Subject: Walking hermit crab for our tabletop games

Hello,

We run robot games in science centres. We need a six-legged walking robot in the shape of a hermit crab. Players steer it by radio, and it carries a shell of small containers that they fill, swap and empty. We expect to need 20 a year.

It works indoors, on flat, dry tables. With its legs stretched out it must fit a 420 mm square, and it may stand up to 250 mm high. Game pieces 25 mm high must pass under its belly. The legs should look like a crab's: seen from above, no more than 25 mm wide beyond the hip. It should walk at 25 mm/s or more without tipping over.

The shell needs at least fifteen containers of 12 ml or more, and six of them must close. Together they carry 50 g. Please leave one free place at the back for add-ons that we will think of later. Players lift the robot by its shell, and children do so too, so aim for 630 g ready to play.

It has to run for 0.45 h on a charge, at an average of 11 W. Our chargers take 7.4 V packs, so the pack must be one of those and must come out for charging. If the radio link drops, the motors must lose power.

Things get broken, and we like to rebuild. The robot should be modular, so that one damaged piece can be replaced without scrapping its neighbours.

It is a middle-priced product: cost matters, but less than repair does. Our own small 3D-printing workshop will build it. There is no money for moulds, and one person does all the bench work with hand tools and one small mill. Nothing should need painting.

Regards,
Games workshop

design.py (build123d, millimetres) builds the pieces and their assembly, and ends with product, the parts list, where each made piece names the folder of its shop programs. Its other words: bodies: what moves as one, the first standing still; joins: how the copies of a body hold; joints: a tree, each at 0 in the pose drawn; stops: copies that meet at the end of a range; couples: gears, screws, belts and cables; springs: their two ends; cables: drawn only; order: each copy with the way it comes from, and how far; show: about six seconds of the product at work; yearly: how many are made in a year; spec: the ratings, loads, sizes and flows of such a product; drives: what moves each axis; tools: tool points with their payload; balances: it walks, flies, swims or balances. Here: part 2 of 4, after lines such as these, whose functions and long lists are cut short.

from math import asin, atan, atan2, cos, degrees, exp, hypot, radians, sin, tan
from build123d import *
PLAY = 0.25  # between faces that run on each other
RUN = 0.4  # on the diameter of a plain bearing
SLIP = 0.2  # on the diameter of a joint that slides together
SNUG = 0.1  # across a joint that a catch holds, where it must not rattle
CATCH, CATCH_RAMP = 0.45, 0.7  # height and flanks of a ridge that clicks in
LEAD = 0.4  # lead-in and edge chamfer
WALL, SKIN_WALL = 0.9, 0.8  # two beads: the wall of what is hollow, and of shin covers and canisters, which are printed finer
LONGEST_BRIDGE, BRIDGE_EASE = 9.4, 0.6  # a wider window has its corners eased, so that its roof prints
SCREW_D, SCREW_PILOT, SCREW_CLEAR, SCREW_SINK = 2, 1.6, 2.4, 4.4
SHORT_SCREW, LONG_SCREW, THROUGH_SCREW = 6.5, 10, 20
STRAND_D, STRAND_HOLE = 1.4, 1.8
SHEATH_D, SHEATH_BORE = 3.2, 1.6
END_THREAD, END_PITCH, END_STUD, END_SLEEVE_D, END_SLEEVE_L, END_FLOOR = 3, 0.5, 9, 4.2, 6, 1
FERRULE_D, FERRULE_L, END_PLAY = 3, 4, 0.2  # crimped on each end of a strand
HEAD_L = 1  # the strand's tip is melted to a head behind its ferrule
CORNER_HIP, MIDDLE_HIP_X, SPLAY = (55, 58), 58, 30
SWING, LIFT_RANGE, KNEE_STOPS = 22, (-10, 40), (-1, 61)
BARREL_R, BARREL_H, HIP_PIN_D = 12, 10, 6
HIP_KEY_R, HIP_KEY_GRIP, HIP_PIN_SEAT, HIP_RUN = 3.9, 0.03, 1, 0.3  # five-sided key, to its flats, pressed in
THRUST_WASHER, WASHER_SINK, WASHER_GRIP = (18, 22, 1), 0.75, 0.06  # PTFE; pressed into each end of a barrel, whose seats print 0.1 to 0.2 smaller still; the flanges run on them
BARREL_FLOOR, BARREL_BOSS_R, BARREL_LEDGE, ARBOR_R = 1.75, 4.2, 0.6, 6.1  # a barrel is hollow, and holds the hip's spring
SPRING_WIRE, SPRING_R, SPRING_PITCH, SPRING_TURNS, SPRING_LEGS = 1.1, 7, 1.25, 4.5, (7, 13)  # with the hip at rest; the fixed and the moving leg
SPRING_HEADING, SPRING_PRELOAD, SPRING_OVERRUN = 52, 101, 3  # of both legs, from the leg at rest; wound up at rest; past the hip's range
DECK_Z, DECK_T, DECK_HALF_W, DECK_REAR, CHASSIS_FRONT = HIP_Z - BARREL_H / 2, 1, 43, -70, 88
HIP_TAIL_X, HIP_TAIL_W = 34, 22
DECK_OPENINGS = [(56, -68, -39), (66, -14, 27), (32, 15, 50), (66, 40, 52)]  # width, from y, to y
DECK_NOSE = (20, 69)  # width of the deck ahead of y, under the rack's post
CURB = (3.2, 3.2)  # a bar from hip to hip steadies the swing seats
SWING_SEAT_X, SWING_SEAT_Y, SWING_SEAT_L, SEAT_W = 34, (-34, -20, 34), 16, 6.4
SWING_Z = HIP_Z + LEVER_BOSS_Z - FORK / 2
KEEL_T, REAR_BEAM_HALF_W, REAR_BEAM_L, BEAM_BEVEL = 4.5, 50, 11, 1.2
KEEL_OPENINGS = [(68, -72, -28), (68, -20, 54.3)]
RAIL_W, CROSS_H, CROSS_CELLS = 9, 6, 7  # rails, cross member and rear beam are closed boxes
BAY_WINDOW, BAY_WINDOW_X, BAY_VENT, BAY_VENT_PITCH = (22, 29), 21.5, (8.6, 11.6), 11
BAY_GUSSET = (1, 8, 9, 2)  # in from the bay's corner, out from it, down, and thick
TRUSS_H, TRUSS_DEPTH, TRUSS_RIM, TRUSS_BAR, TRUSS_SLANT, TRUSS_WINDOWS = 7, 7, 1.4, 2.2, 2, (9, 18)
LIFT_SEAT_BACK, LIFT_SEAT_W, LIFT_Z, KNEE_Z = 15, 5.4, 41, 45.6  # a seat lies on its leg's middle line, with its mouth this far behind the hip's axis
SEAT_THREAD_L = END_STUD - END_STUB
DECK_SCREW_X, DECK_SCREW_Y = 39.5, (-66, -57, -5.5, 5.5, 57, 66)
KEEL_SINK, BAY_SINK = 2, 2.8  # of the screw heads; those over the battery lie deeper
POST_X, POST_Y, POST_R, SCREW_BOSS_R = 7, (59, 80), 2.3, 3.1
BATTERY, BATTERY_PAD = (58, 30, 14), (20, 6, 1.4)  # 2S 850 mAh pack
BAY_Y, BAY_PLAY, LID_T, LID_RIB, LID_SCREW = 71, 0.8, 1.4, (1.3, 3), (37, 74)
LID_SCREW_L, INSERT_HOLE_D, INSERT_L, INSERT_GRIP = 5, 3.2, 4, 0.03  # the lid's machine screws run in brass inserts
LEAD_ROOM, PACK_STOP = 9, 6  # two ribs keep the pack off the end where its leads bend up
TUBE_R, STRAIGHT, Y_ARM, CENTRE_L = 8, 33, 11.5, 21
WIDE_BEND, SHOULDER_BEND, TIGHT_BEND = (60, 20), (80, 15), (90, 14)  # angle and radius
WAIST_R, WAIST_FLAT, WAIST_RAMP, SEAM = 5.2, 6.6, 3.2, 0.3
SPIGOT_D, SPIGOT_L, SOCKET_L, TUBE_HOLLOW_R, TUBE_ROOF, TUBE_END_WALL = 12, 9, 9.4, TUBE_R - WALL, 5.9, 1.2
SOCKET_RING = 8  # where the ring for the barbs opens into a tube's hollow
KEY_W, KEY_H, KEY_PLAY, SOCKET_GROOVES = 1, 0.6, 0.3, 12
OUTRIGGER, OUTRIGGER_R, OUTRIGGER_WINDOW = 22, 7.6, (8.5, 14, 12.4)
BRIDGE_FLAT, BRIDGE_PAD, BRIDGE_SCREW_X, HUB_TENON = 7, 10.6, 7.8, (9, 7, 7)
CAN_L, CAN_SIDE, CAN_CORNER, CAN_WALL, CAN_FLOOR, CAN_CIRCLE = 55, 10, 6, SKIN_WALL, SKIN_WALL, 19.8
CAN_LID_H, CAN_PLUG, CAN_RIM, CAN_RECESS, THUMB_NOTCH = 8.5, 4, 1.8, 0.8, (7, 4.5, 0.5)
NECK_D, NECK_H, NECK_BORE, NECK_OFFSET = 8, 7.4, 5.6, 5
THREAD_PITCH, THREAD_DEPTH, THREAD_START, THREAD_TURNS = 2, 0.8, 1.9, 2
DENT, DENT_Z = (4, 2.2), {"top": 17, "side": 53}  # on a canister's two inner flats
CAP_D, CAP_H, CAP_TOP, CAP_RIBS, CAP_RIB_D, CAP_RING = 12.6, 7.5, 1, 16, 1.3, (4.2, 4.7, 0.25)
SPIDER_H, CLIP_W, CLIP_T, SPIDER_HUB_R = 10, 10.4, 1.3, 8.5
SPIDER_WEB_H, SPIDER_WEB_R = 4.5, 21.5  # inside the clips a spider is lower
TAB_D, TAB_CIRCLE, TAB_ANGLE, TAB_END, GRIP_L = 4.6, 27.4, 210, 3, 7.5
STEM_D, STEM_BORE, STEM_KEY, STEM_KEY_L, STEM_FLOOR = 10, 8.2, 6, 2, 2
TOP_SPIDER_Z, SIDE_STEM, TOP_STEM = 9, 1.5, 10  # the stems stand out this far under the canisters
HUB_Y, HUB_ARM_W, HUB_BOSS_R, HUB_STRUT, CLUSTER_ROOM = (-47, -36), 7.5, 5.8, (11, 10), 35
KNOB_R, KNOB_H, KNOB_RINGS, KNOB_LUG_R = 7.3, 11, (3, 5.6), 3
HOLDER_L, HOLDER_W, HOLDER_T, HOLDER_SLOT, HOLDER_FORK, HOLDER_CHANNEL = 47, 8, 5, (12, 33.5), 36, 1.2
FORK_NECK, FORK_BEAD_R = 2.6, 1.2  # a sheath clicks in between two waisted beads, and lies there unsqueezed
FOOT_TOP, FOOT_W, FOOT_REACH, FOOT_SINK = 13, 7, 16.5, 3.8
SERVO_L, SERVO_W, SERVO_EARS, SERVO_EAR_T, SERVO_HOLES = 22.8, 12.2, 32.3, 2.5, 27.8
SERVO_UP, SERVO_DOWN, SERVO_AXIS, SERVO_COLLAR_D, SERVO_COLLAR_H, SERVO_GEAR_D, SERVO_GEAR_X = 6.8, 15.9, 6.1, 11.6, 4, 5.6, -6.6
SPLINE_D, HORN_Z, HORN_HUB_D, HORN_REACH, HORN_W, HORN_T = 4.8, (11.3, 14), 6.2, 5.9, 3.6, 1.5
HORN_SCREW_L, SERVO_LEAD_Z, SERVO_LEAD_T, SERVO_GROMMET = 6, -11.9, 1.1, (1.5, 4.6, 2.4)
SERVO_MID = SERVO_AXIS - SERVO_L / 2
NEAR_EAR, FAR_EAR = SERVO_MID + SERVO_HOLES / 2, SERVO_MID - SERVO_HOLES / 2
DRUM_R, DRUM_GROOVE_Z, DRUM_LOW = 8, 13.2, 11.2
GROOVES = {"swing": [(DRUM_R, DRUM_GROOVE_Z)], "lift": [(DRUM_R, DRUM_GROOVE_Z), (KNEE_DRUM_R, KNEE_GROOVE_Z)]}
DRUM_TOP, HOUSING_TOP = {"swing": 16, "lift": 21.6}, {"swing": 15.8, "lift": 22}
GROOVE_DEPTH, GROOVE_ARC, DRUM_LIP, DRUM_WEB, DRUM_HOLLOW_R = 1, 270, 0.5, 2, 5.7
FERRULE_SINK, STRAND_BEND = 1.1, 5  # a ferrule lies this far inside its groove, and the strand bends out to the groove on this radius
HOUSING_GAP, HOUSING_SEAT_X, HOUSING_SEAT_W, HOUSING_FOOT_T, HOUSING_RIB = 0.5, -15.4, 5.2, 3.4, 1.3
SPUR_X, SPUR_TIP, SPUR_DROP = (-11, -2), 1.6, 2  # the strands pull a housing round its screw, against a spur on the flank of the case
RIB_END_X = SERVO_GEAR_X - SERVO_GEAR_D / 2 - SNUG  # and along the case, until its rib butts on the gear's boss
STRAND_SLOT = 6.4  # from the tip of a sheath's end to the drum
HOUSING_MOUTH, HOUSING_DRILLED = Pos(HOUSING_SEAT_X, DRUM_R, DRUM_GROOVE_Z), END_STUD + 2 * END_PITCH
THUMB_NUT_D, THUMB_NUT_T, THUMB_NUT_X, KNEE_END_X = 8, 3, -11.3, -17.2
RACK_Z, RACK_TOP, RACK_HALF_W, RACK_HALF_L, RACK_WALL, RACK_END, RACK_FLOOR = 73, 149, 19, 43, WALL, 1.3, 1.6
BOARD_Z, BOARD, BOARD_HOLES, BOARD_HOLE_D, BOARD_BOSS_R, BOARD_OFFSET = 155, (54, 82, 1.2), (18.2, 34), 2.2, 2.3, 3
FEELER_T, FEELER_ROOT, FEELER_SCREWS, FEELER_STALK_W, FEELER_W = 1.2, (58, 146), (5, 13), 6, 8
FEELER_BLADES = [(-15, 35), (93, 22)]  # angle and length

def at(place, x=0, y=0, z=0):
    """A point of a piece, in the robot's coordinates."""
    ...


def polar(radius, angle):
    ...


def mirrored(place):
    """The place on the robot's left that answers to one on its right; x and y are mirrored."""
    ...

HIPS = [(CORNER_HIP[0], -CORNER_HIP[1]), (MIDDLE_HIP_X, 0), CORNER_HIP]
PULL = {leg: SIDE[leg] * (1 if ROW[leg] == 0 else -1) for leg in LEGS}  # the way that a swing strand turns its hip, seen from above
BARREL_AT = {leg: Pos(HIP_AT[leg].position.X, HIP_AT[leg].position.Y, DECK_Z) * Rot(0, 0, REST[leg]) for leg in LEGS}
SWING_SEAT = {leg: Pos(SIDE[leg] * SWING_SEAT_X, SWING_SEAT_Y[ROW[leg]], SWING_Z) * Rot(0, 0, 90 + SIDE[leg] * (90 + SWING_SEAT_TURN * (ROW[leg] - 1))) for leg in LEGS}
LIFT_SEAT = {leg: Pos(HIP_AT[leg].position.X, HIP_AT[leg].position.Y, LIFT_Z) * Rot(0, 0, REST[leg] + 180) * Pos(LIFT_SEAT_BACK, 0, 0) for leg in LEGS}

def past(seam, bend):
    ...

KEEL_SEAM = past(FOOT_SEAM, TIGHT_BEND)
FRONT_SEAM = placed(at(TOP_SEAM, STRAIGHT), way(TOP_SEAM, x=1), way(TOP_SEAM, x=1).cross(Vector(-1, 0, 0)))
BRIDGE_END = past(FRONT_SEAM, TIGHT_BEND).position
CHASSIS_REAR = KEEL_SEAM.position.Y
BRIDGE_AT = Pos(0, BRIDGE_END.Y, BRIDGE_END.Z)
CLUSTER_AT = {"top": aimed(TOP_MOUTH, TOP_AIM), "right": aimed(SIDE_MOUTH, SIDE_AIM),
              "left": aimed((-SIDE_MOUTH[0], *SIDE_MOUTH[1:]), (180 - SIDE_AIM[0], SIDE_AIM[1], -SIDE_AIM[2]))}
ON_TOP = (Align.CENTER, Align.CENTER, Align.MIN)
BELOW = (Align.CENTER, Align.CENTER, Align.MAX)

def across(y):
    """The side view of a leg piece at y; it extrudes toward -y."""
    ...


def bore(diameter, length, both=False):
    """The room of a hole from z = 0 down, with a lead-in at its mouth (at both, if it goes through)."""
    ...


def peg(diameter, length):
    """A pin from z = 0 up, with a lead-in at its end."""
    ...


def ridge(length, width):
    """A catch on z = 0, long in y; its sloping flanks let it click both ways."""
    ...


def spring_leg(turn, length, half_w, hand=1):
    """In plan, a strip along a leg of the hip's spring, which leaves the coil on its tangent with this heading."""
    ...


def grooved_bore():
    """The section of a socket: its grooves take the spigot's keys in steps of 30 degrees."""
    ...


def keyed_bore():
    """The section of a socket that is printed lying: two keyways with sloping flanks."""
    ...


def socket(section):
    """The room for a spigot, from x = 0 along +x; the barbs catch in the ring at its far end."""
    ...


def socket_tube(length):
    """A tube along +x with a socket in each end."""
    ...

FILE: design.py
def tube_hollow(first, last):
    """The room in a tube along x, from the ring of a socket on."""
    ring = SPIGOT_D / 2 + KEY_H + SLIP
    with BuildPart(mode=Mode.PRIVATE) as room:
        with BuildSketch():
            Polygon((first, 0), (last, 0), (last, ring), (last - LEAD, TUBE_HOLLOW_R), (first + LEAD, TUBE_HOLLOW_R), (first, ring), align=None)
        revolve(axis=Axis.X)
    return room.part


def make_plain_straight():
    with BuildPart() as straight:
        add(socket_tube(STRAIGHT))
        add(tube_hollow(SOCKET_RING, STRAIGHT - SOCKET_RING), mode=Mode.SUBTRACT)
    return straight.part


def waist_notches(wall=0):
    """What three notches take from a straight; with a wall, what stays clear of its hollow."""
    middle, flat, floor = STRAIGHT / 2, WAIST_FLAT / 2 + wall / 2, WAIST_R - wall
    rim, reach = TUBE_R + 0.1 - wall, flat + WAIST_RAMP
    with BuildPart(mode=Mode.PRIVATE) as notches:
        for turn in range(90, 450, 120):
            with BuildSketch(Plane.XY.rotated((turn, 0, 0))):
                Polygon((middle - flat, floor), (middle + flat, floor), (middle + reach, rim), (middle - reach, rim), align=None)
            extrude(amount=TUBE_R, both=True)
    return notches.part


def make_notched_straight():
    """Three notches leave a waist for things to clip on."""
    with BuildPart(mode=Mode.PRIVATE) as room:
        add(tube_hollow(SOCKET_RING, STRAIGHT - SOCKET_RING))
        add(waist_notches(WALL), mode=Mode.SUBTRACT)
        with BuildSketch(across(SCREW_D)):  # a bar across the hollow takes the screw of a holder's foot
            with Locations((STRAIGHT / 2, 0)):
                Polygon((-SCREW_D, TUBE_R), (-SCREW_D, -WAIST_R / 2), (-TUBE_R + SCREW_D, -TUBE_R), (SCREW_D, -TUBE_R), (SCREW_D, TUBE_R), align=None)
        extrude(amount=2 * SCREW_D, mode=Mode.SUBTRACT)
    with BuildPart() as straight:
        add(socket_tube(STRAIGHT))
        add(waist_notches(), mode=Mode.SUBTRACT)
        add(room.part, mode=Mode.SUBTRACT)
        with Locations((STRAIGHT / 2, 0, WAIST_R)):
            Hole(SCREW_PILOT / 2, THROUGH_SCREW - HOLDER_T - FOOT_TOP + WAIST_R + 0.8)
    return straight.part


def make_centre_piece():
    """Joins the Y-junctions, and holds a free socket out behind the shell."""
    near, far, width = OUTRIGGER_WINDOW
    with BuildPart() as centre:
        with BuildSketch(Plane.YZ):
            Circle(TUBE_R)
            with Locations((0, OUTRIGGER)):
                Circle(OUTRIGGER_R)
            Polygon((TUBE_R, 0), (OUTRIGGER_R, OUTRIGGER), (-OUTRIGGER_R, OUTRIGGER), (-TUBE_R, 0), align=None)
        extrude(amount=CENTRE_L / 2, both=True)
        chamfer(centre.edges().group_by(Axis.X)[0] + centre.edges().group_by(Axis.X)[-1], LEAD)
        with BuildSketch(Plane.YZ):
            with Locations((0, (near + far) / 2)):
                RectangleRounded(width, far - near, 1)
            with Locations((0, OUTRIGGER)):
                add(grooved_bore())
        extrude(amount=CENTRE_L, both=True, mode=Mode.SUBTRACT)
        with Locations(Pos(-CENTRE_L / 2, 0, 0), Pos(CENTRE_L / 2, 0, 0) * Rot(0, 0, 180)):
            add(socket(grooved_bore()), mode=Mode.SUBTRACT)
    return centre.part


def make_frame_bridge():
    """Closes the frame at the front, lies against the rack and carries the cluster hub."""
    wide, high, depth = HUB_TENON
    with BuildPart() as bridge:
        with Locations(BRIDGE_AT.inverse() * past(FRONT_SEAM, TIGHT_BEND)):
            add(socket_tube(2 * BRIDGE_END.X))
        reach = BRIDGE_PAD
        with BuildPart(mode=Mode.PRIVATE) as room:
            add(tube_hollow(reach + 2, BRIDGE_END.X - SOCKET_RING))
            with Locations(Plane.YZ.offset(reach)):
                Cone(TUBE_HOLLOW_R - 2 - LEAD, TUBE_HOLLOW_R, 2 + LEAD, align=ON_TOP)
        with Locations(Location(), Rot(0, 0, 180)):
            add(room.part, mode=Mode.SUBTRACT)
        for hand in (1, -1):
            with BuildSketch():
                Polygon(*[(-reach, hand * BRIDGE_FLAT), (reach, hand * BRIDGE_FLAT), (reach + 2, hand * (BRIDGE_FLAT + 2)), (-reach - 2, hand * (BRIDGE_FLAT + 2))][::hand], align=None)
            extrude(amount=TUBE_R, both=True, mode=Mode.SUBTRACT)
        with Locations(across(-BRIDGE_FLAT)):
            Box(wide + SLIP, high + SLIP, depth, align=BELOW, mode=Mode.SUBTRACT)
        with Locations(Plane.XZ.offset(-BRIDGE_FLAT).reverse()):
            CounterBoreHole(SCREW_CLEAR / 2, SCREW_SINK / 2, 3, 2 * BRIDGE_FLAT)
            with Locations((BRIDGE_SCREW_X, 0), (-BRIDGE_SCREW_X, 0)):
                Hole(SCREW_PILOT / 2, LONG_SCREW)
    return bridge.part


# ---------------------------------------------------------------- chassis
DECK_SCREWS = [(hand * DECK_SCREW_X, y) for hand in (1, -1) for y in DECK_SCREW_Y]
POST_FEET = [(hand * POST_X, y) for hand in (1, -1) for y in POST_Y]
KEEL_SCREWS = [(DECK_SCREWS, KEEL_SINK), (POST_FEET, BAY_SINK)]
BAY = (BATTERY[0] + BAY_PLAY + LEAD_ROOM, BATTERY[1] + 2 * BAY_PLAY, BATTERY[2] + BATTERY_PAD[2])
PACK_END = BAY[0] / 2 - LEAD_ROOM


def openings(rows):
    with BuildSketch(mode=Mode.PRIVATE) as windows:
        for width, rear, front in rows:
            with Locations((0, (rear + front) / 2)):
                RectangleRounded(width, front - rear, 4)
        with Locations((BAY_WINDOW_X, BAY_Y), (-BAY_WINDOW_X, BAY_Y)):
            RectangleRounded(*BAY_WINDOW, 3)
    return windows.sketch


def seat_thread(length=SEAT_THREAD_L):
    """The hole for a sheath's end, from its mouth at x = 0; it is printed at the thread's core, and then tapped."""
    with BuildPart(mode=Mode.PRIVATE) as room:
        with Locations(Plane.YZ):
            Cylinder((END_THREAD - END_PITCH) / 2, length, align=ON_TOP)
    return room.part


def hip_barrel(hand):
    """A cup for the hip's spring, round the pin's boss, with a seat for a washer in each end; x is the leg at rest."""
    hole, outside, _ = THRUST_WASHER
    mouth, seat, inner, ledge = hole / 2, (outside - WASHER_GRIP) / 2, BARREL_R - WALL, BARREL_H - WASHER_SINK
    swept, half_w, eaves = SWING + SPRING_OVERRUN, (SPRING_WIRE + 2 * SLIP) / 2, ledge - BARREL_LEDGE - inner + mouth
    with BuildPart(mode=Mode.PRIVATE) as barrel:
        with BuildSketch(Plane.XZ):
            Polygon((0, 0), (mouth - SLIP, 0), (mouth - SLIP, WASHER_SINK), (seat, WASHER_SINK), (seat, 0), (BARREL_R - SEAM, 0), (BARREL_R, SEAM),
                    (BARREL_R, BARREL_H - SEAM), (BARREL_R - SEAM, BARREL_H), (seat, BARREL_H), (seat, ledge), (mouth, ledge), (mouth, ledge - BARREL_LEDGE),
                    (inner, eaves), (inner, BARREL_FLOOR), (BARREL_BOSS_R, BARREL_FLOOR), (BARREL_BOSS_R, BARREL_H), (0, BARREL_H), align=None)
        revolve(axis=Axis.Z)
        with BuildSketch():  # ribs that centre the coil
            with PolarLocations(0, 2, 45, 180):
                Rectangle(2 * ARBOR_R, WALL)
        extrude(amount=ledge - BARREL_LEDGE)
        with BuildSketch(Plane.XY.offset(BARREL_FLOOR)):  # the stop of the fixed leg
            with Locations(Rot(0, 0, hand * (SPRING_HEADING + 180)) * Pos(0, hand * (SPRING_WIRE / 2 + WALL - SPRING_R))):
                Rectangle(BARREL_R, 2 * WALL, align=(Align.MAX, Align.CENTER))
            Circle(inner + WALL / 2, mode=Mode.INTERSECT)
            Circle(SPRING_R + SPRING_WIRE + SLIP, mode=Mode.SUBTRACT)
        extrude(amount=ledge - BARREL_LEDGE - BARREL_FLOOR)
        with BuildSketch(Plane.XY.offset(BARREL_FLOOR)):  # the way down for that leg
            with Locations(Rot(0, 0, hand * (SPRING_HEADING + 180)) * Pos(0, -hand * SLIP)):
                add(spring_leg(0, -SPRING_LEGS[0] - SLIP, half_w, hand))
        extrude(amount=BARREL_H, mode=Mode.SUBTRACT)
        # The moving leg swings in a notch, whose end holds the spring wound until the hip takes it up
        with BuildSketch(Plane.XY.offset(eaves - SLIP)):
            first, last = (Rot(0, 0, hand * (SPRING_HEADING + way_round * swept)) * Pos(0, -hand * (SPRING_R - way_round * SPRING_WIRE / 2)) for way_round in (-1, 1))
            Polygon(*[tuple(at(side, x))[:2] for side, x in ((first, 0), (first, 2 * BARREL_R), (last, 2 * BARREL_R), (last, 0))][::hand], align=None)
        extrude(amount=BARREL_H, mode=Mode.SUBTRACT)
        with Locations((0, 0, BARREL_H)):
            add(bore(HIP_PIN_D + HIP_RUN, BARREL_H, both=True), mode=Mode.SUBTRACT)
    return barrel.part


def make_deck():
    """The six hip barrels on hollow tails, the seats of the swing sheaths and the rack's post, on one plate; z = 0 is its underside."""
    down, post_h = Pos(0, 0, -DECK_Z), RACK_Z - DECK_Z
    hips = [(hand * x, y) for hand in (1, -1) for x, y in HIPS]
    with BuildPart() as deck:
        with BuildSketch():
            for width, front in ((2 * DECK_HALF_W, DECK_NOSE[1]), (DECK_NOSE[0], POST_Y[1] + POST_R + 1)):
                with Locations((0, (DECK_REAR + front) / 2)):
                    RectangleRounded(width, front - DECK_REAR, 4)
            add(openings(DECK_OPENINGS), mode=Mode.SUBTRACT)
        extrude(amount=DECK_T)
        with BuildSketch():
            with GridLocations(2 * HIP_TAIL_X + CURB[0], 0, 2, 1):
                Rectangle(CURB[0], 2 * CORNER_HIP[1])
        extrude(amount=DECK_T + CURB[1])
        for grow, height, mode in ((0, BARREL_H, Mode.ADD), (-WALL, BARREL_H - DECK_T, Mode.SUBTRACT)):  # a tail is open below
            with BuildSketch():
                for x, y in hips:
                    tail = abs(x) - HIP_TAIL_X
                    with Locations((x - tail / 2 * x / abs(x), y)):
                        RectangleRounded(tail + 2 * grow, HIP_TAIL_W + 2 * grow, 1.5 + grow)
                with Locations(*hips):
                    Circle(BARREL_R - WALL / 2, mode=Mode.SUBTRACT)
                if grow:
                    with Locations(*DECK_SCREWS):
                        Circle(POST_R, mode=Mode.SUBTRACT)
                        Rectangle(3 * BARREL_R, WALL, mode=Mode.SUBTRACT)
            extrude(amount=height, mode=mode)
        for leg, place in BARREL_AT.items():
            add(down * place * hip_barrel(PULL[leg]))
        for seat in SWING_SEAT.values():
            with BuildSketch(Plane(down * seat * Rot(0, 90, 0))):
                Circle(SEAT_W / 2)
                Rectangle(SWING_Z - DECK_Z, SEAT_W, align=(Align.MIN, Align.CENTER))
            extrude(amount=SWING_SEAT_L)
            with Locations(down * seat):  # the sleeve of the sheath's end lies in a counterbore, with its shoulder on the step
                add(seat_thread(), mode=Mode.SUBTRACT)
                with Locations(Pos(SWING_SEAT_L, 0, 0) * Rot(0, 90, 0)):
                    Hole((END_SLEEVE_D + RUN) / 2, SWING_SEAT_L - SEAT_THREAD_L)
                with Locations((SWING_SEAT_L / 2, 0, -SEAT_W / 2)):
                    Box(SWING_SEAT_L - 2 * WALL, SEAT_W - 2 * WALL, SWING_Z, align=BELOW, mode=Mode.SUBTRACT)
        with BuildSketch():  # the post
            with Locations((0, sum(POST_Y) / 2)):
                Rectangle(2 * POST_X + WALL, POST_Y[1] - POST_Y[0] + WALL)
            with Locations(*POST_FEET):
                Circle(POST_R)
        extrude(amount=post_h)
        with BuildSketch():
            with Locations((0, sum(POST_Y) / 2)):
                Rectangle(2 * POST_X - WALL, POST_Y[1] - POST_Y[0] - WALL)
            with Locations(*POST_FEET):
                Circle(POST_R, mode=Mode.SUBTRACT)
                Circle(SCREW_PILOT / 2)
        extrude(amount=post_h, mode=Mode.SUBTRACT)
        with Locations(*DECK_SCREWS):
            Cylinder(SCREW_PILOT / 2, BARREL_H - 1.5, align=ON_TOP, mode=Mode.SUBTRACT)
    return deck.part


def make_keel():
    """The ladder under the deck: rear beam and truss, frame sockets, lift sheath seats and battery bay; z = 0 is its top."""
    down, under = Pos(0, 0, -DECK_Z), Plane.XY.offset(-KEEL_T)
    socket_x = KEEL_SEAM.position.X
    with BuildPart() as keel:
        with BuildSketch():
            with Locations((0, CHASSIS_REAR + REAR_BEAM_L / 2)):
                RectangleRounded(2 * REAR_BEAM_HALF_W, REAR_BEAM_L, 2)
        extrude(amount=-KEEL_T)
        chamfer(keel.edges().group_by(Axis.Z)[-1], BEAM_BEVEL)
        with BuildSketch():
            with Locations((0, (CHASSIS_REAR + 2 + CHASSIS_FRONT) / 2)):
                RectangleRounded(2 * DECK_HALF_W, CHASSIS_FRONT - CHASSIS_REAR - 2, 5)
            add(openings(KEEL_OPENINGS), mode=Mode.SUBTRACT)
        extrude(amount=-KEEL_T)
        (width, beam, rear), (_, front, _) = KEEL_OPENINGS
        with Locations((0, (rear + front) / 2, 0)):
            Box(width, front - rear, CROSS_H, align=BELOW)
            with Locations((0, 0, -WALL)):
                with GridLocations((width - WALL) / CROSS_CELLS, 0, CROSS_CELLS, 1):
                    Box((width - WALL) / CROSS_CELLS - WALL, front - rear - 2 * WALL, CROSS_H - 2 * WALL, align=BELOW, mode=Mode.SUBTRACT)
        with BuildSketch(Plane.XY.offset(-WALL)):  # the rooms in the rails and the rear beam
            with Locations((0, (beam + CHASSIS_FRONT - 4) / 2)):
                with GridLocations(2 * DECK_HALF_W - RAIL_W, 0, 2, 1):
                    Rectangle(RAIL_W - 2 * WALL, CHASSIS_FRONT - 4 - beam)
            with Locations((0, CHASSIS_REAR + REAR_BEAM_L / 2 + BEAM_BEVEL / 4)):
                Rectangle(2 * (REAR_BEAM_HALF_W - BEAM_BEVEL - LEAD), REAR_BEAM_L - 2 * WALL - BEAM_BEVEL / 2)
            with Locations(*DECK_SCREWS, *[(hand * LID_SCREW[0], LID_SCREW[1]) for hand in (1, -1)]):
                Rectangle(RAIL_W, 2 * SCREW_BOSS_R, mode=Mode.SUBTRACT)
            with Locations(*[Pos(0, 0, -LIFT_Z) * seat for seat in LIFT_SEAT.values()]):
                Rectangle(SEAT_THREAD_L + 4, LIFT_SEAT_W, align=(Align.MIN, Align.CENTER), mode=Mode.SUBTRACT)
        extrude(amount=2 * WALL - KEEL_T, mode=Mode.SUBTRACT)
        with BuildSketch(under):  # ahead of the rear beam, and between the ribs of the bay's roof, only the top skin stays
            with Locations((0, CHASSIS_REAR + REAR_BEAM_L)):
                Rectangle(width, beam - CHASSIS_REAR - REAR_BEAM_L + 4, align=(Align.CENTER, Align.MIN))
            with Locations((0, BAY_Y)):
                Rectangle(*BAY[:2])
                with GridLocations(2 * POST_X, 0, 2, 1):
                    Rectangle(1.5 * WALL, BAY[1], mode=Mode.SUBTRACT)
            with Locations(*POST_FEET):
                Circle(SCREW_BOSS_R, mode=Mode.SUBTRACT)
        extrude(amount=KEEL_T - WALL, mode=Mode.SUBTRACT)
        with BuildSketch(across(CHASSIS_REAR)):
            top, low = -KEEL_T - TRUSS_RIM, -KEEL_T - TRUSS_H + TRUSS_RIM
            middle, outer = TRUSS_WINDOWS
            with Locations((0, -KEEL_T)):
                Rectangle(2 * socket_x, TRUSS_H, align=(Align.CENTER, Align.MAX))
            right = [(LONGEST_BRIDGE / 2, low), (middle - TRUSS_SLANT, low + BRIDGE_EASE), (middle, top)]
            Polygon(*right, *[(-x, z) for x, z in right[::-1]], align=None, mode=Mode.SUBTRACT)
            for hand in (1, -1):
                corners = [(middle + TRUSS_BAR, top), (middle + TRUSS_BAR - TRUSS_SLANT, low), (outer - 0.5, low), (outer, top)]
                Polygon(*[(hand * x, z) for x, z in corners][::hand], align=None, mode=Mode.SUBTRACT)
        extrude(amount=-TRUSS_DEPTH)
        rims = keel.faces().filter_by(Axis.Y).sort_by(Axis.Y)[0].inner_wires()
        chamfer(rims.edges(), LEAD)
        with Locations((0, CHASSIS_REAR + TRUSS_DEPTH, -KEEL_T)):
            Box(2 * socket_x, WALL, TRUSS_H, align=(Align.CENTER, Align.MIN, Align.MAX))
        for seam in (down * KEEL_SEAM, down * mirrored(KEEL_SEAM)):
            with BuildSketch(across(CHASSIS_REAR)):
                with Locations((seam.position.X, seam.position.Z)):
                    Circle(TUBE_R)
                    Rectangle(2 * TUBE_R, -seam.position.Z - KEEL_T, align=(Align.CENTER, Align.MIN))
            extrude(amount=-REAR_BEAM_L)
            with Locations(seam):
                add(socket(keyed_bore()), mode=Mode.SUBTRACT)
        for seat in LIFT_SEAT.values():  # the shoulders of both sheaths' ends bear on its back
            with BuildSketch(Plane(down * seat * Rot(0, 90, 0))):
                Circle(LIFT_SEAT_W / 2)
                Rectangle(DECK_Z - LIFT_Z, LIFT_SEAT_W, align=(Align.MAX, Align.CENTER))
            extrude(amount=SEAT_THREAD_L)
            with Locations(down * seat, down * seat * Pos(0, 0, KNEE_Z - LIFT_Z)):
                add(seat_thread(), mode=Mode.SUBTRACT)
        with BuildSketch(under):  # the battery bay
            add(bay_outline())
            with Locations((0, BAY_Y)):
                Rectangle(*BAY[:2], mode=Mode.SUBTRACT)
        extrude(amount=-BAY[2])
        with BuildSketch(across(BAY_Y)):  # vents in its front wall; the rear wall is the beam that carries the rack's post from rail to rail
            with Locations((0, -KEEL_T - BAY[2] / 2 + 1)):
                with GridLocations(BAY_VENT_PITCH, 0, 6, 1):
                    RectangleRounded(*BAY_VENT, 2)
        extrude(amount=-BAY[1], mode=Mode.SUBTRACT)
        with BuildSketch(across(DECK_SCREW_Y[-2] - SCREW_SINK / 2 - SNUG)):  # at each end a gusset ties that wall to the rail, clear of the screw's head
            inner, reach, drop, thick = BAY_GUSSET
            for hand in (1, -1):
                with Locations((hand * BAY[0] / 2, -KEEL_T)):
                    Polygon(*[(hand * x, z) for x, z in [(-inner, 0), (-inner, -drop), (WALL, -drop), (reach, 0)]][::hand], align=None)
        extrude(amount=thick)
        with BuildSketch():
            with Locations((PACK_END + BAY_PLAY + WALL / 2, BAY_Y)):
                with GridLocations(0, BAY[1] - PACK_STOP, 1, 2):
                    Rectangle(WALL, PACK_STOP)
        extrude(amount=-KEEL_T - BAY[2])
        with Locations(*[(hand * LID_SCREW[0], LID_SCREW[1], -KEEL_T - BAY[2]) for hand in (1, -1)]):  # for the lid's inserts
            Cylinder(INSERT_HOLE_D / 2, INSERT_L + 1, align=ON_TOP, mode=Mode.SUBTRACT)
        with Locations(under.reverse()):
            for screws, sink in KEEL_SCREWS:
                with Locations(*[(x, -y) for x, y in screws]):
                    CounterBoreHole(SCREW_CLEAR / 2, SCREW_SINK / 2, sink, KEEL_T)
    return keel.part


def bay_outline():
    with BuildSketch(mode=Mode.PRIVATE) as outline:
        with Locations((0, BAY_Y)):
            RectangleRounded(BAY[0] + 2 * WALL, BAY[1] + 2 * WALL, WALL)
        with Locations((0, LID_SCREW[1])):
            SlotCenterToCenter(2 * LID_SCREW[0], 2 * SCREW_BOSS_R)
    return outline.sketch


def make_battery_lid():
    with BuildPart() as lid:
        with BuildSketch():
            add(bay_outline())
            with Locations((LID_SCREW[0], LID_SCREW[1]), (-LID_SCREW[0], LID_SCREW[1])):
                Circle(SCREW_CLEAR / 2, mode=Mode.SUBTRACT)
            with Locations((0, BAY_Y)):
                with GridLocations(BAY[0] / 5 - 1, 0, 5, 1):
                    RectangleRounded(BAY[0] / 5 - 4, BAY[1] - 8, 3, mode=Mode.SUBTRACT)
        extrude(amount=-LID_T)
        with BuildSketch(Plane.XY.offset(-LID_T)):  # two ribs carry the pack to the screws
            with Locations((0, BAY_Y)):
                with GridLocations(0, BAY[1] - LID_RIB[0], 1, 2):
                    Rectangle(BAY[0], LID_RIB[0])
        extrude(amount=-LID_RIB[1])
    return lid.part


def make_battery_pad():
    """Foam tape over the screw heads in the bay's roof, as the pack squeezes it; it leaves the pack room to swell."""
    with BuildPart() as pad:
        Box(*BATTERY_PAD, align=BELOW)
    return pad.part


def make_battery():
    with BuildPart() as battery:
        Box(*BATTERY, align=ON_TOP)
        fillet(battery.edges(), 1.5)
    return battery.part


# ---------------------------------------------------------------- canister clusters
def can_section(grow=0):
    """The rounded triangle of a canister; one corner points to -x, the cluster's middle."""
    with BuildSketch(mode=Mode.PRIVATE) as section:
        RegularPolygon(CAN_SIDE / 3 ** 0.5 + 2 * (CAN_CORNER + grow), 3, rotation=180)
        fillet(section.vertices(), CAN_CORNER + grow)
    return section.sketch


def on_flat(turn, z, grow=0):
    """A place on a flat of a canister: z points into the canister, and x along it."""
    return Rot(0, 0, turn) * Pos(CAN_SIDE / 12 ** 0.5 + CAN_CORNER + grow, 0, z) * Rot(0, -90, 0)


def make_canister():
    """Its two inner flats are dented: a spider clicks into the dents from outside, and a lid over them from inside."""
    length, width = DENT
    with BuildPart() as can:
        extrude(can_section(), amount=CAN_L)
        chamfer(can.edges().group_by(Axis.Z)[0], LEAD)
        extrude(Pos(0, 0, CAN_FLOOR) * can_section(-CAN_WALL), amount=CAN_L, mode=Mode.SUBTRACT)
        with Locations(*[on_flat(turn, z) for turn in (120, 240) for z in DENT_Z.values()]):
            with Locations((0, 0, CAN_WALL)):
                add(ridge(length + 2 * CAN_WALL, width + LEAD))
            add(ridge(length, width), mode=Mode.SUBTRACT)
    return can.part

def neck_thread(start, turns, grow=0):
    """The right-hand thread of a lid's neck, from z = start; its 45 degree flanks print without support."""
    root, flank = NECK_D / 2 + grow, THREAD_DEPTH + 0.1
    with BuildPart(mode=Mode.PRIVATE) as thread:
        with BuildLine():
            Helix(THREAD_PITCH, turns * THREAD_PITCH, root, center=(0, 0, start))
        with BuildSketch(Plane.XZ):
            with Locations((root, start)):
                Polygon((-0.3, -flank), (-0.05, -flank), (THREAD_DEPTH, -0.1), (THREAD_DEPTH, 0.1), (-0.05, flank), (-0.3, flank), align=None)
        sweep(is_frenet=True)
    return thread.part


def make_canister_lid():
    """z = 0 sits on the canister's rim."""
    field, neck = CAN_LID_H - CAN_RECESS, polar(NECK_OFFSET, 60)
    width, height, depth = THUMB_NOTCH
    with BuildPart() as lid:
        extrude(can_section(), amount=CAN_LID_H)
        chamfer(lid.edges().group_by(Axis.Z)[0], CAN_WALL - SEAM)
        extrude(can_section(-SNUG / 2 - CAN_WALL), amount=-CAN_PLUG)
        chamfer(lid.edges().group_by(Axis.Z)[0], SEAM)
        chamfer(lid.edges().group_by(Axis.Z)[-1], LEAD)
        extrude(Pos(0, 0, field) * can_section(-CAN_RIM), amount=CAN_RECESS, mode=Mode.SUBTRACT)
        with Locations((*neck, field)):
            add(peg(NECK_D, NECK_H))
            add(neck_thread(THREAD_START, THREAD_TURNS))
        plug = CAN_WALL + SNUG / 2 + CATCH + CAN_WALL  # hollow
        extrude(Pos(0, 0, field - 1) * can_section(-plug), amount=-CAN_LID_H - CAN_PLUG, mode=Mode.SUBTRACT)
        with BuildPart(mode=Mode.PRIVATE) as room:
            extrude(Pos(0, 0, field - 1) * can_section(-WALL), amount=1 + plug - field)
            with Locations(Rot(0, 0, 240) * Pos(CAN_SIDE / 12 ** 0.5 + CAN_CORNER, 0, 0)):
                Box(2 * (depth + WALL), width + 2 * WALL, CAN_LID_H, align=ON_TOP, mode=Mode.SUBTRACT)
        add(room.part, mode=Mode.SUBTRACT)
        with Locations(*[on_flat(turn, DENT_Z["side"] - CAN_L, -CAN_WALL - SNUG / 2) for turn in (0, 120, 240)]):
            add(ridge(DENT[0] + 2 * CAN_WALL + LEAD, DENT[1] + LEAD + SLIP), mode=Mode.SUBTRACT)
        with Locations((*neck, field - 1)):
            Cylinder(NECK_BORE / 2, NECK_H + 1, align=ON_TOP, mode=Mode.SUBTRACT)
        with Locations(Rot(0, 0, 240) * Pos(CAN_SIDE / 12 ** 0.5 + CAN_CORNER, 0, 0)):
            Box(2 * depth, width, height, align=ON_TOP, mode=Mode.SUBTRACT)
    return lid.part


def make_cap():
    with BuildPart() as cap:
        Cylinder(CAP_D / 2, CAP_H, align=ON_TOP)
        chamfer(cap.edges().sort_by(Axis.Z)[-1], 2 * LEAD)
        with Locations((0, 0, 1)):
            with PolarLocations(CAP_D / 2 + 0.15, CAP_RIBS):
                Cylinder(CAP_RIB_D / 2, CAP_H, align=ON_TOP, mode=Mode.SUBTRACT)
        with BuildSketch(Plane.XY.offset(CAP_H)):
            Circle(CAP_RING[1])
            Circle(CAP_RING[0], mode=Mode.SUBTRACT)
        extrude(amount=-CAP_RING[2], mode=Mode.SUBTRACT)
        with Locations(Rot(180, 0, 0)):
            add(bore(NECK_D + 2 * PLAY, CAP_H - CAP_TOP), mode=Mode.SUBTRACT)
        add(neck_thread(THREAD_START - THREAD_PITCH - (NECK_H + CAP_TOP - CAP_H), THREAD_TURNS + 1.2, PLAY), mode=Mode.SUBTRACT)
    return cap.part


def spider(top, stem, dent):
    """Six webs that end in clips, under z = top, with catches at z = dent. A screw goes down its hollow stem, which reaches `stem` past the canisters' floors."""
    seat, funnel = STEM_FLOOR - stem, (STEM_BORE - SCREW_SINK) / 2
    with BuildPart() as part:
        with BuildSketch(Plane.XY.offset(top)):
            with PolarLocations(CAN_CIRCLE, 6):
                add(can_section(CLIP_T))
            with BuildSketch(mode=Mode.INTERSECT):
                with PolarLocations(CAN_CIRCLE, 6, 30):
                    Rectangle(2 * CAN_CIRCLE, CLIP_W)
            Circle(SPIDER_HUB_R)
            with PolarLocations(CAN_CIRCLE, 6):
                add(can_section(SNUG / 2), mode=Mode.SUBTRACT)
        extrude(amount=-SPIDER_H)
        with Locations((0, 0, top - SPIDER_WEB_H)):
            Cylinder(SPIDER_WEB_R, SPIDER_H, align=BELOW, mode=Mode.SUBTRACT)
        with PolarLocations(CAN_CIRCLE, 6):
            with Locations(on_flat(120, dent, SNUG / 2), on_flat(240, dent, SNUG / 2)):
                add(ridge(DENT[0] - LEAD, DENT[1] - SLIP))
        with Locations((0, 0, top)):
            Cylinder(STEM_D / 2, top + stem, align=BELOW)
        with BuildSketch(Plane.XY.offset(-stem)):
            RegularPolygon((STEM_KEY - SLIP) / 2, 6, major_radius=False)
        extrude(amount=-STEM_KEY_L)
        chamfer(part.edges().group_by(Axis.Z)[0], LEAD)
        with BuildSketch(Plane.XZ):
            Polygon((0, top), (0, -stem - STEM_KEY_L), (SCREW_CLEAR / 2, -stem - STEM_KEY_L), (SCREW_CLEAR / 2, seat), (SCREW_SINK / 2, seat),
                    (SCREW_SINK / 2, seat + 1), (STEM_BORE / 2, seat + 1 + funnel), (STEM_BORE / 2, top), align=None)
        revolve(axis=Axis.Z, mode=Mode.SUBTRACT)
    return part.part


def make_side_spider():
    return spider(CAN_L, SIDE_STEM, DENT_Z["side"])


def make_top_spider():
    """One of its clips is drawn out into a tab."""
    top, tab = TOP_SPIDER_Z + SPIDER_H, Rot(0, 0, TAB_ANGLE) * Pos(TAB_CIRCLE, 0)
    with BuildPart() as part:
        add(spider(top, TOP_STEM, DENT_Z["top"]))
        with BuildSketch(Plane.XY.offset(top)):
            with Locations(tab):
                Circle(TAB_D / 2)
                Rectangle(TAB_D, TAB_D, align=(Align.MAX, Align.CENTER))
            with PolarLocations(CAN_CIRCLE, 6):
                add(can_section(CLIP_T / 2), mode=Mode.SUBTRACT)
        extrude(amount=TAB_END - top)
        with Locations(tab * Pos(0, 0, TAB_END)):
            Cylinder(SCREW_PILOT / 2, THROUGH_SCREW - GRIP_L + 1, align=ON_TOP, mode=Mode.SUBTRACT)
    return part.part


def make_tab_grip():
    """The black end of the tab; z = 0 bears on the spider."""
    with BuildPart() as grip:
        with Locations(Rot(180, 0, 0)):
            add(peg(TAB_D, GRIP_L))
        Hole(SCREW_CLEAR / 2)
    return grip.part


def make_cluster_hub():
    """A hollow yoke on a hollow strut from the frame's bridge, with a socket for each spider's stem; its origin is the bridge's."""
    home = BRIDGE_AT.inverse()
    rear, front = (y - BRIDGE_END.Y for y in HUB_Y)
    seats = [home * CLUSTER_AT[name] * Pos(0, 0, -stem) for name, stem in (("right", SIDE_STEM), ("left", SIDE_STEM), ("top", TOP_STEM))]
    ends, clears = [at(seat, z=-HUB_BOSS_R / 2 - 1) for seat in seats], (CLUSTER_ROOM, CLUSTER_ROOM, 2 * HUB_BOSS_R)
    wide, high, depth = HUB_TENON

    def yoke(wall):
        with BuildPart(mode=Mode.PRIVATE) as part:
            with BuildSketch(across(front - wall)):
                for end in ends:
                    with Locations(Rot(0, 0, degrees(atan2(end.Z, end.X))) * Pos(hypot(end.X, end.Z) / 2, 0)):
                        SlotCenterToCenter(hypot(end.X, end.Z), HUB_ARM_W - 2 * wall)
                with Locations(*[(end.X, end.Z) for end in ends]):
                    Circle(HUB_BOSS_R, mode=Mode.SUBTRACT if wall else Mode.ADD)
            extrude(amount=front - rear - 2 * wall)
            for seat, clear in zip(seats, clears):
                with Locations(seat * Pos(0, 0, -wall)):
                    Cylinder(clear + wall, CAN_CIRCLE, align=ON_TOP, mode=Mode.SUBTRACT)
        return part.part

    with BuildPart() as hub:
        add(yoke(0))
        with BuildSketch(across(-BRIDGE_FLAT)):
            RectangleRounded(*HUB_STRUT, 2)
        extrude(amount=-BRIDGE_FLAT - front)
        with Locations(across(-BRIDGE_FLAT)):
            Box(wide, high, depth - SLIP, align=BELOW)
        chamfer(hub.edges().group_by(Axis.Y)[-1], LEAD)
        add(yoke(WALL), mode=Mode.SUBTRACT)
        with BuildSketch(across(-BRIDGE_FLAT - 2)):
            RectangleRounded(HUB_STRUT[0] - 2 * WALL, HUB_STRUT[1] - 2 * WALL, 2 - WALL)
        extrude(amount=-BRIDGE_FLAT - 2 - front, mode=Mode.SUBTRACT)
        with Locations(across(depth - BRIDGE_FLAT)):
            Cylinder(SCREW_PILOT / 2, LONG_SCREW, align=ON_TOP, mode=Mode.SUBTRACT)
        for seat in seats:
            with Locations(seat):
                Hole(SCREW_PILOT / 2, LONG_SCREW - STEM_FLOOR + 0.6)
            with BuildSketch(Plane(seat)):
                RegularPolygon(STEM_KEY / 2, 6, major_radius=False)
            extrude(amount=-STEM_KEY_L - SLIP, mode=Mode.SUBTRACT)
    return hub.part


# ---------------------------------------------------------------- sheath holders and feelers
def make_sheath_holder():
    """A knob on a slotted arm; a sheath's loop clicks into the fork at its end."""
    with BuildPart() as holder:
        with BuildSketch():
            with Locations((HOLDER_L / 2, 0)):
                RectangleRounded(HOLDER_L, HOLDER_W, 1.5)
        extrude(amount=HOLDER_T)
        with Locations((HOLDER_FORK, 0, 0)):
            Box(HOLDER_L, SHEATH_D + 3 * SLIP, 3 * HOLDER_T, align=(Align.MIN, Align.CENTER, Align.CENTER), mode=Mode.SUBTRACT)
        with Locations((HOLDER_L - 2, 0, HOLDER_T / 2)):
            with GridLocations(0, FORK_NECK + 2 * FORK_BEAD_R, 1, 2):
                Cone(FORK_BEAD_R / 3, FORK_BEAD_R, HOLDER_T / 2, align=ON_TOP)
                Cone(FORK_BEAD_R, FORK_BEAD_R / 3, HOLDER_T / 2, align=BELOW)
        with Locations((KNOB_R, 0, HOLDER_T)):
            Box(HOLDER_L, SHEATH_D + 3 * SLIP, HOLDER_CHANNEL, align=(Align.MIN, Align.CENTER, Align.MAX), mode=Mode.SUBTRACT)
        with BuildSketch():
            with Locations((sum(HOLDER_SLOT) / 2, 0)):
                SlotCenterToCenter(HOLDER_SLOT[1] - HOLDER_SLOT[0], SCREW_CLEAR)
        extrude(amount=HOLDER_T, mode=Mode.SUBTRACT)
        add(peg(2 * KNOB_R, KNOB_H))
        with PolarLocations(KNOB_R - KNOB_LUG_R + 1.2, 4):
            add(peg(2 * KNOB_LUG_R, KNOB_H - 2))
        with BuildSketch(Plane.XY.offset(KNOB_H)):
            for radius in KNOB_RINGS[::-1]:
                Circle(radius + 0.3)
                Circle(radius - 0.3, mode=Mode.SUBTRACT)
        extrude(amount=-LEAD, mode=Mode.SUBTRACT)
        with BuildSketch():  # open at the back, round the boss of a screw
            Circle(KNOB_R - WALL)
            Circle(POST_R, mode=Mode.SUBTRACT)
        extrude(amount=KNOB_H - LEAD - WALL, mode=Mode.SUBTRACT)
        with Locations(Rot(180, 0, 0)):
            Hole(SCREW_PILOT / 2, KNOB_H - LEAD - WALL)
    return holder.part


def make_holder_foot():
    """Screwed into a notch of a straight, whose middle is its origin. A holder goes on its far end, or under the same screw."""
    with BuildPart() as foot:
        with BuildSketch(Plane.XY.offset(FOOT_TOP)):
            with Locations((FOOT_REACH / 2, 0)):
                SlotCenterToCenter(FOOT_REACH, FOOT_W)
        extrude(amount=TUBE_R + 0.4 - FOOT_TOP)
        with Locations((0, 0, WAIST_R)):
            Box(WAIST_FLAT - SLIP, FOOT_W - 1, FOOT_TOP - WAIST_R, align=ON_TOP)
        with Locations((0, 0, FOOT_TOP)):
            CounterBoreHole(SCREW_CLEAR / 2, SCREW_SINK / 2, FOOT_SINK)
        with Locations((FOOT_REACH, 0, FOOT_TOP)):
            Hole(SCREW_PILOT / 2)
    return foot.part


def make_feeler():
    """Two thin blades on a flat stalk, which is screwed to the front of the rack."""
    with BuildPart() as feeler:
        with BuildSketch():
            with Locations(((FEELER_SCREWS[0] + FEELER_ROOT[0]) / 2, 0)):  # the stalk
                SlotCenterToCenter(FEELER_ROOT[0] - FEELER_SCREWS[0], FEELER_STALK_W)
            (long_angle, long_l), (short_angle, short_l) = FEELER_BLADES
            with BuildSketch(mode=Mode.PRIVATE) as blade:
                with BuildLine():
                    ThreePointArc((0, FEELER_W / 2), (long_l / 2, FEELER_W / 2 + 0.5), (long_l, 0))
                    ThreePointArc((long_l, 0), (long_l / 2, 1 - FEELER_W / 2), (0, -FEELER_W / 2))
                    Line((0, -FEELER_W / 2), (0, FEELER_W / 2))
                make_face()
                fillet(blade.vertices().sort_by(Axis.X)[-1], 0.6)
            with Locations(Pos(FEELER_ROOT[0], 0) * Rot(0, 0, long_angle)):
                add(blade.sketch)
            with Locations(Pos(FEELER_ROOT[0] + 3, 0) * Rot(0, 0, short_angle) * Pos((short_l - FEELER_W / 2) / 2, 0)):
                SlotOverall(short_l + FEELER_W / 2, FEELER_W)
            with Locations(*[(x, 0) for x in FEELER_SCREWS]):
                Circle(SCREW_CLEAR / 2, mode=Mode.SUBTRACT)
        extrude(amount=FEELER_T / 2, both=True)
    return feeler.part


# ---------------------------------------------------------------- servos, winches and rack
def make_servo_case():
    collar = SERVO_UP + SERVO_COLLAR_H
    with BuildPart() as case:
        with BuildSketch(Plane.XY.offset(-SERVO_DOWN)):
            with Locations((SERVO_MID, 0)):
                RectangleRounded(SERVO_L, SERVO_W, 0.6)
        extrude(amount=SERVO_DOWN + SERVO_UP)
        with BuildSketch():
            with Locations((SERVO_MID, 0)):
                RectangleRounded(SERVO_EARS, SERVO_W, 1)
            with Locations((NEAR_EAR, 0), (FAR_EAR, 0)):
                Circle(SCREW_D / 2 + 0.1, mode=Mode.SUBTRACT)
        extrude(amount=SERVO_EAR_T)
        with BuildSketch(Plane.XY.offset(SERVO_UP)):
            Circle(SERVO_COLLAR_D / 2)
            with Locations((SERVO_GEAR_X, 0)):
                Circle(SERVO_GEAR_D / 2)
        extrude(amount=SERVO_COLLAR_H)
        with Locations((SERVO_AXIS, 0, SERVO_LEAD_Z)):  # the lead's grommet
            Box(*SERVO_GROMMET, align=(Align.MIN, Align.CENTER, Align.CENTER))
        with Locations((0, 0, collar)):
            Hole(SPLINE_D / 2 + 0.05, 3)
    return case.part


def make_lift_servo_case():
    """The stronger servo has the same outside; its shaft runs in two ball bearings."""
    return make_servo_case()


def horn_outline(grow=0):
    with BuildSketch(mode=Mode.PRIVATE) as outline:
        Circle(HORN_HUB_D / 2 + grow)
        SlotOverall(2 * (HORN_REACH + grow), HORN_W + 2 * grow, rotation=90)
    return outline.sketch


def make_servo_output():
    """The splined shaft with its two-armed horn, cut back to fit under the drum."""
    low, top = HORN_Z
    with BuildPart() as output:
        with Locations((0, 0, SERVO_UP + SERVO_COLLAR_H - 3)):
            Cylinder(SPLINE_D / 2, 4, align=ON_TOP)
        with Locations((0, 0, low)):
            Cylinder(HORN_HUB_D / 2, top - low, align=ON_TOP)
        extrude(Pos(0, 0, top) * horn_outline(), amount=-HORN_T)
        with Locations((0, 0, top)):
            Hole(SCREW_D / 2, HORN_SCREW_L - 1)
    return output.part


def make_lift_servo_output():
    return make_servo_output()


def lead_out(radius):
    """From a ferrule on +x to its groove a strand runs along +y, then bends: the centre of that bend, and its angle."""
    x, reach = radius - FERRULE_SINK - STRAND_BEND, radius - STRAND_BEND
    y = (reach ** 2 - x ** 2) ** 0.5
    return x, y, degrees(atan2(y, x))


def side_slot(plane, x, z, r):
    """The section of a slot in a drum's rim, for something round of radius r at (x, z); its roof slopes, and prints without support."""
    with BuildSketch(mode=Mode.PRIVATE) as section:
        with Locations((x, z)):
            corner, out = r * tan(radians(22.5)), FERRULE_D
            Polygon((-r, r), (-r, -corner), (out, -corner - r - out), (out, r), align=None)
    return plane * section.sketch


def drum(axis):
    """Each strand's ferrule is hooked into a pocket in the rim, with room behind it for the strand's head; the housing keeps it in."""
    top, flank, grooves = DRUM_TOP[axis], GROOVE_DEPTH + DRUM_LIP, GROOVES[axis]
    floor, sink = HORN_Z[1] + DRUM_WEB, SCREW_SINK / 2
    with BuildPart() as part:
        with BuildSketch(Plane.XZ):
            rim = [(r + DRUM_LIP, z + side) for r, z in grooves for side in (-flank, flank)]
            hollow = [(DRUM_HOLLOW_R, top), (DRUM_HOLLOW_R, floor + DRUM_HOLLOW_R - sink), (sink, floor)] if top > floor else []
            Polygon((0, DRUM_LOW), (rim[0][0], DRUM_LOW), *rim[1:-1], (rim[-1][0], top), *hollow, (0, floor), align=None)
        revolve(axis=Axis.Z)
        with BuildSketch(Plane.XZ):
            for r, z in grooves:
                Polygon((r - GROOVE_DEPTH, z), (r + DRUM_LIP, z - flank), (r + 1, z - flank), (r + 1, z + flank), (r + DRUM_LIP, z + flank), align=None)
        revolve(axis=Axis.Z, revolution_arc=GROOVE_ARC, mode=Mode.SUBTRACT)
        extrude(Pos(0, 0, HORN_Z[1]) * horn_outline(SNUG / 2), amount=DRUM_LOW - HORN_Z[1], mode=Mode.SUBTRACT)
        with Locations((0, 0, top)):
            Hole(SCREW_CLEAR / 2)
        for radius, z in grooves:
            (x, y, angle), ferrule_x = lead_out(radius), radius - FERRULE_SINK
            pocket = side_slot(across(FERRULE_L / 2), ferrule_x, z, (FERRULE_D + SNUG) / 2)
            extrude(pocket, amount=FERRULE_L + HEAD_L + END_PLAY, dir=(0, -1, 0), mode=Mode.SUBTRACT)
            strand = side_slot(across(y), ferrule_x, z, (STRAND_D + SNUG) / 2)
            extrude(strand, amount=y, dir=(0, -1, 0), mode=Mode.SUBTRACT)
            revolve(strand, Axis((x, y, 0), (0, 0, 1)), angle, mode=Mode.SUBTRACT)
    return part.part


def make_swing_drum():
    return drum("swing")


def make_lift_drum():
    """Its second, larger groove takes the knee strand."""
    return drum("lift")


def drum_housing(axis):
    """Stands on the servo's case, shares its far screw, and holds a sheath's end on the tangent of each groove.

    From the seats to the drum it is open on top: a strand is lifted out there to get its ferrule, and goes back in with the drum."""
    top, grooves = HOUSING_TOP[axis], GROOVES[axis]
    small, large = (grooves[k][0] + DRUM_LIP + HOUSING_GAP for k in (0, -1))
    step, case_end, wall = DRUM_GROOVE_Z + GROOVE_DEPTH, SERVO_AXIS - SERVO_L, HOUSING_SEAT_W / 2
    seat_in, seat_out = DRUM_R - wall, grooves[-1][0] + wall
    inside = [(small, DRUM_LOW), *([(small, step), (large, step + large - small)] if large > small else []), (large, top)]
    with BuildPart() as housing:
        with BuildSketch(Plane.XZ):
            Polygon((0, DRUM_LOW), *[(r + WALL, z) for r, z in inside], (0, top), align=None)
        revolve(axis=Axis.Z)
        with BuildSketch(Plane.YZ.offset(HOUSING_SEAT_X)):  # the seats
            with Locations(*grooves):
                Circle(wall)
            Polygon((seat_in, DRUM_GROOVE_Z), (DRUM_R + wall, DRUM_GROOVE_Z), *[(seat_out, z) for _, z in grooves[1:]], (seat_out, top), (seat_in, top), align=None)
        extrude(amount=-HOUSING_SEAT_X - STRAND_SLOT + WALL)
        for radius, z in grooves:  # the outer wall of a strand's slot
            with Locations((-STRAND_SLOT, radius - STRAND_HOLE / 2, max(z - wall, DRUM_LOW))):
                Box(STRAND_SLOT, STRAND_HOLE + WALL, top - max(z - wall, DRUM_LOW), align=Align.MIN)
        with BuildSketch(Plane.YZ.offset(SPUR_X[0])):  # the spur
            flank, tip, root = (SERVO_W + SLIP) / 2, SERVO_UP - SPUR_DROP, DRUM_R + wall
            Polygon((flank + LEAD, tip), (flank + SPUR_TIP, tip), (root, DRUM_LOW), (DRUM_R + STRAND_HOLE / 2 + WALL, DRUM_GROOVE_Z), (flank, DRUM_GROOVE_Z),
                    (flank, tip + LEAD), align=None)
        extrude(amount=SPUR_X[1] - SPUR_X[0])
        with BuildSketch(Plane.XY.offset(top)):  # a strut from the seats to the foot
            Polygon((FAR_EAR, 0), (FAR_EAR + HOUSING_RIB, -HOUSING_RIB), (HOUSING_SEAT_X + 2 * HOUSING_RIB, seat_in + SLIP), (HOUSING_SEAT_X, seat_in + SLIP), align=None)
        extrude(amount=SERVO_UP - top)
        with Locations((FAR_EAR, 0, top)):  # the foot, and a rib from it to the ring, which stands on the case
            Cylinder(SCREW_BOSS_R, top - SERVO_EAR_T, align=BELOW)
            Box(-FAR_EAR, HOUSING_RIB, top - DRUM_LOW, align=(Align.MIN, Align.CENTER, Align.MAX))
            Box(RIB_END_X - FAR_EAR, HOUSING_RIB, top - SERVO_UP, align=(Align.MIN, Align.CENTER, Align.MAX))
        with Locations((case_end - SLIP, 0, SERVO_UP + SNUG)):
            Box(SERVO_L, SERVO_W + SLIP, SERVO_UP, align=(Align.MIN, Align.CENTER, Align.MAX), mode=Mode.SUBTRACT)
        with BuildSketch(Plane.XZ):
            Polygon((0, DRUM_LOW - small), *inside, (0, top), align=None)  # under the drum the spur slopes away, and prints without support
        revolve(axis=Axis.Z, mode=Mode.SUBTRACT)
        with Locations((FAR_EAR, 0, top)):
            CounterBoreHole(SCREW_CLEAR / 2, SCREW_SINK / 2, top - SERVO_EAR_T - HOUSING_FOOT_T)
        with Locations((FAR_EAR, 0, SERVO_UP + SNUG)):  # no sliver stays between the screw's head and the case
            Box(SCREW_BOSS_R, SCREW_SINK - 1, SERVO_UP + SNUG - SERVO_EAR_T - HOUSING_FOOT_T, align=(Align.MIN, Align.CENTER, Align.MAX), mode=Mode.SUBTRACT)
        for radius, z in grooves:
            with Locations((-STRAND_SLOT, radius - STRAND_HOLE / 2, z - STRAND_HOLE / 2)):
                Box(STRAND_SLOT, STRAND_HOLE, top, align=Align.MIN, mode=Mode.SUBTRACT)
        with Locations(HOUSING_MOUTH):
            add(seat_thread(HOUSING_DRILLED), mode=Mode.SUBTRACT)
        for radius, z in grooves[1:]:  # the knee's end slides in a plain bore, and its thumb nut lies between two cheeks
            with Locations(Pos(HOUSING_SEAT_X, radius, z) * Rot(0, -90, 0)):
                add(bore(END_THREAD + RUN, -HOUSING_SEAT_X - STRAND_SLOT), mode=Mode.SUBTRACT)
            with BuildSketch(Plane.YZ.offset(THUMB_NUT_X)):
                with Locations((radius, z)):
                    Circle(THUMB_NUT_D / 2 + SNUG)
                    Rectangle(THUMB_NUT_D + SLIP, THUMB_NUT_D, align=(Align.CENTER, Align.MIN))
                    Rectangle(THUMB_NUT_D, THUMB_NUT_D + SLIP, align=(Align.MIN, Align.CENTER))
            extrude(amount=(THUMB_NUT_T + SNUG) / 2, both=True, mode=Mode.SUBTRACT)
    return housing.part


def make_swing_housing():
    return drum_housing("swing")


def make_lift_housing():
    return drum_housing("lift")


BOARD_SCREWS = [(hand * BOARD_HOLES[0], end * BOARD_HOLES[1]) for hand in (1, -1) for end in (1, -1)]
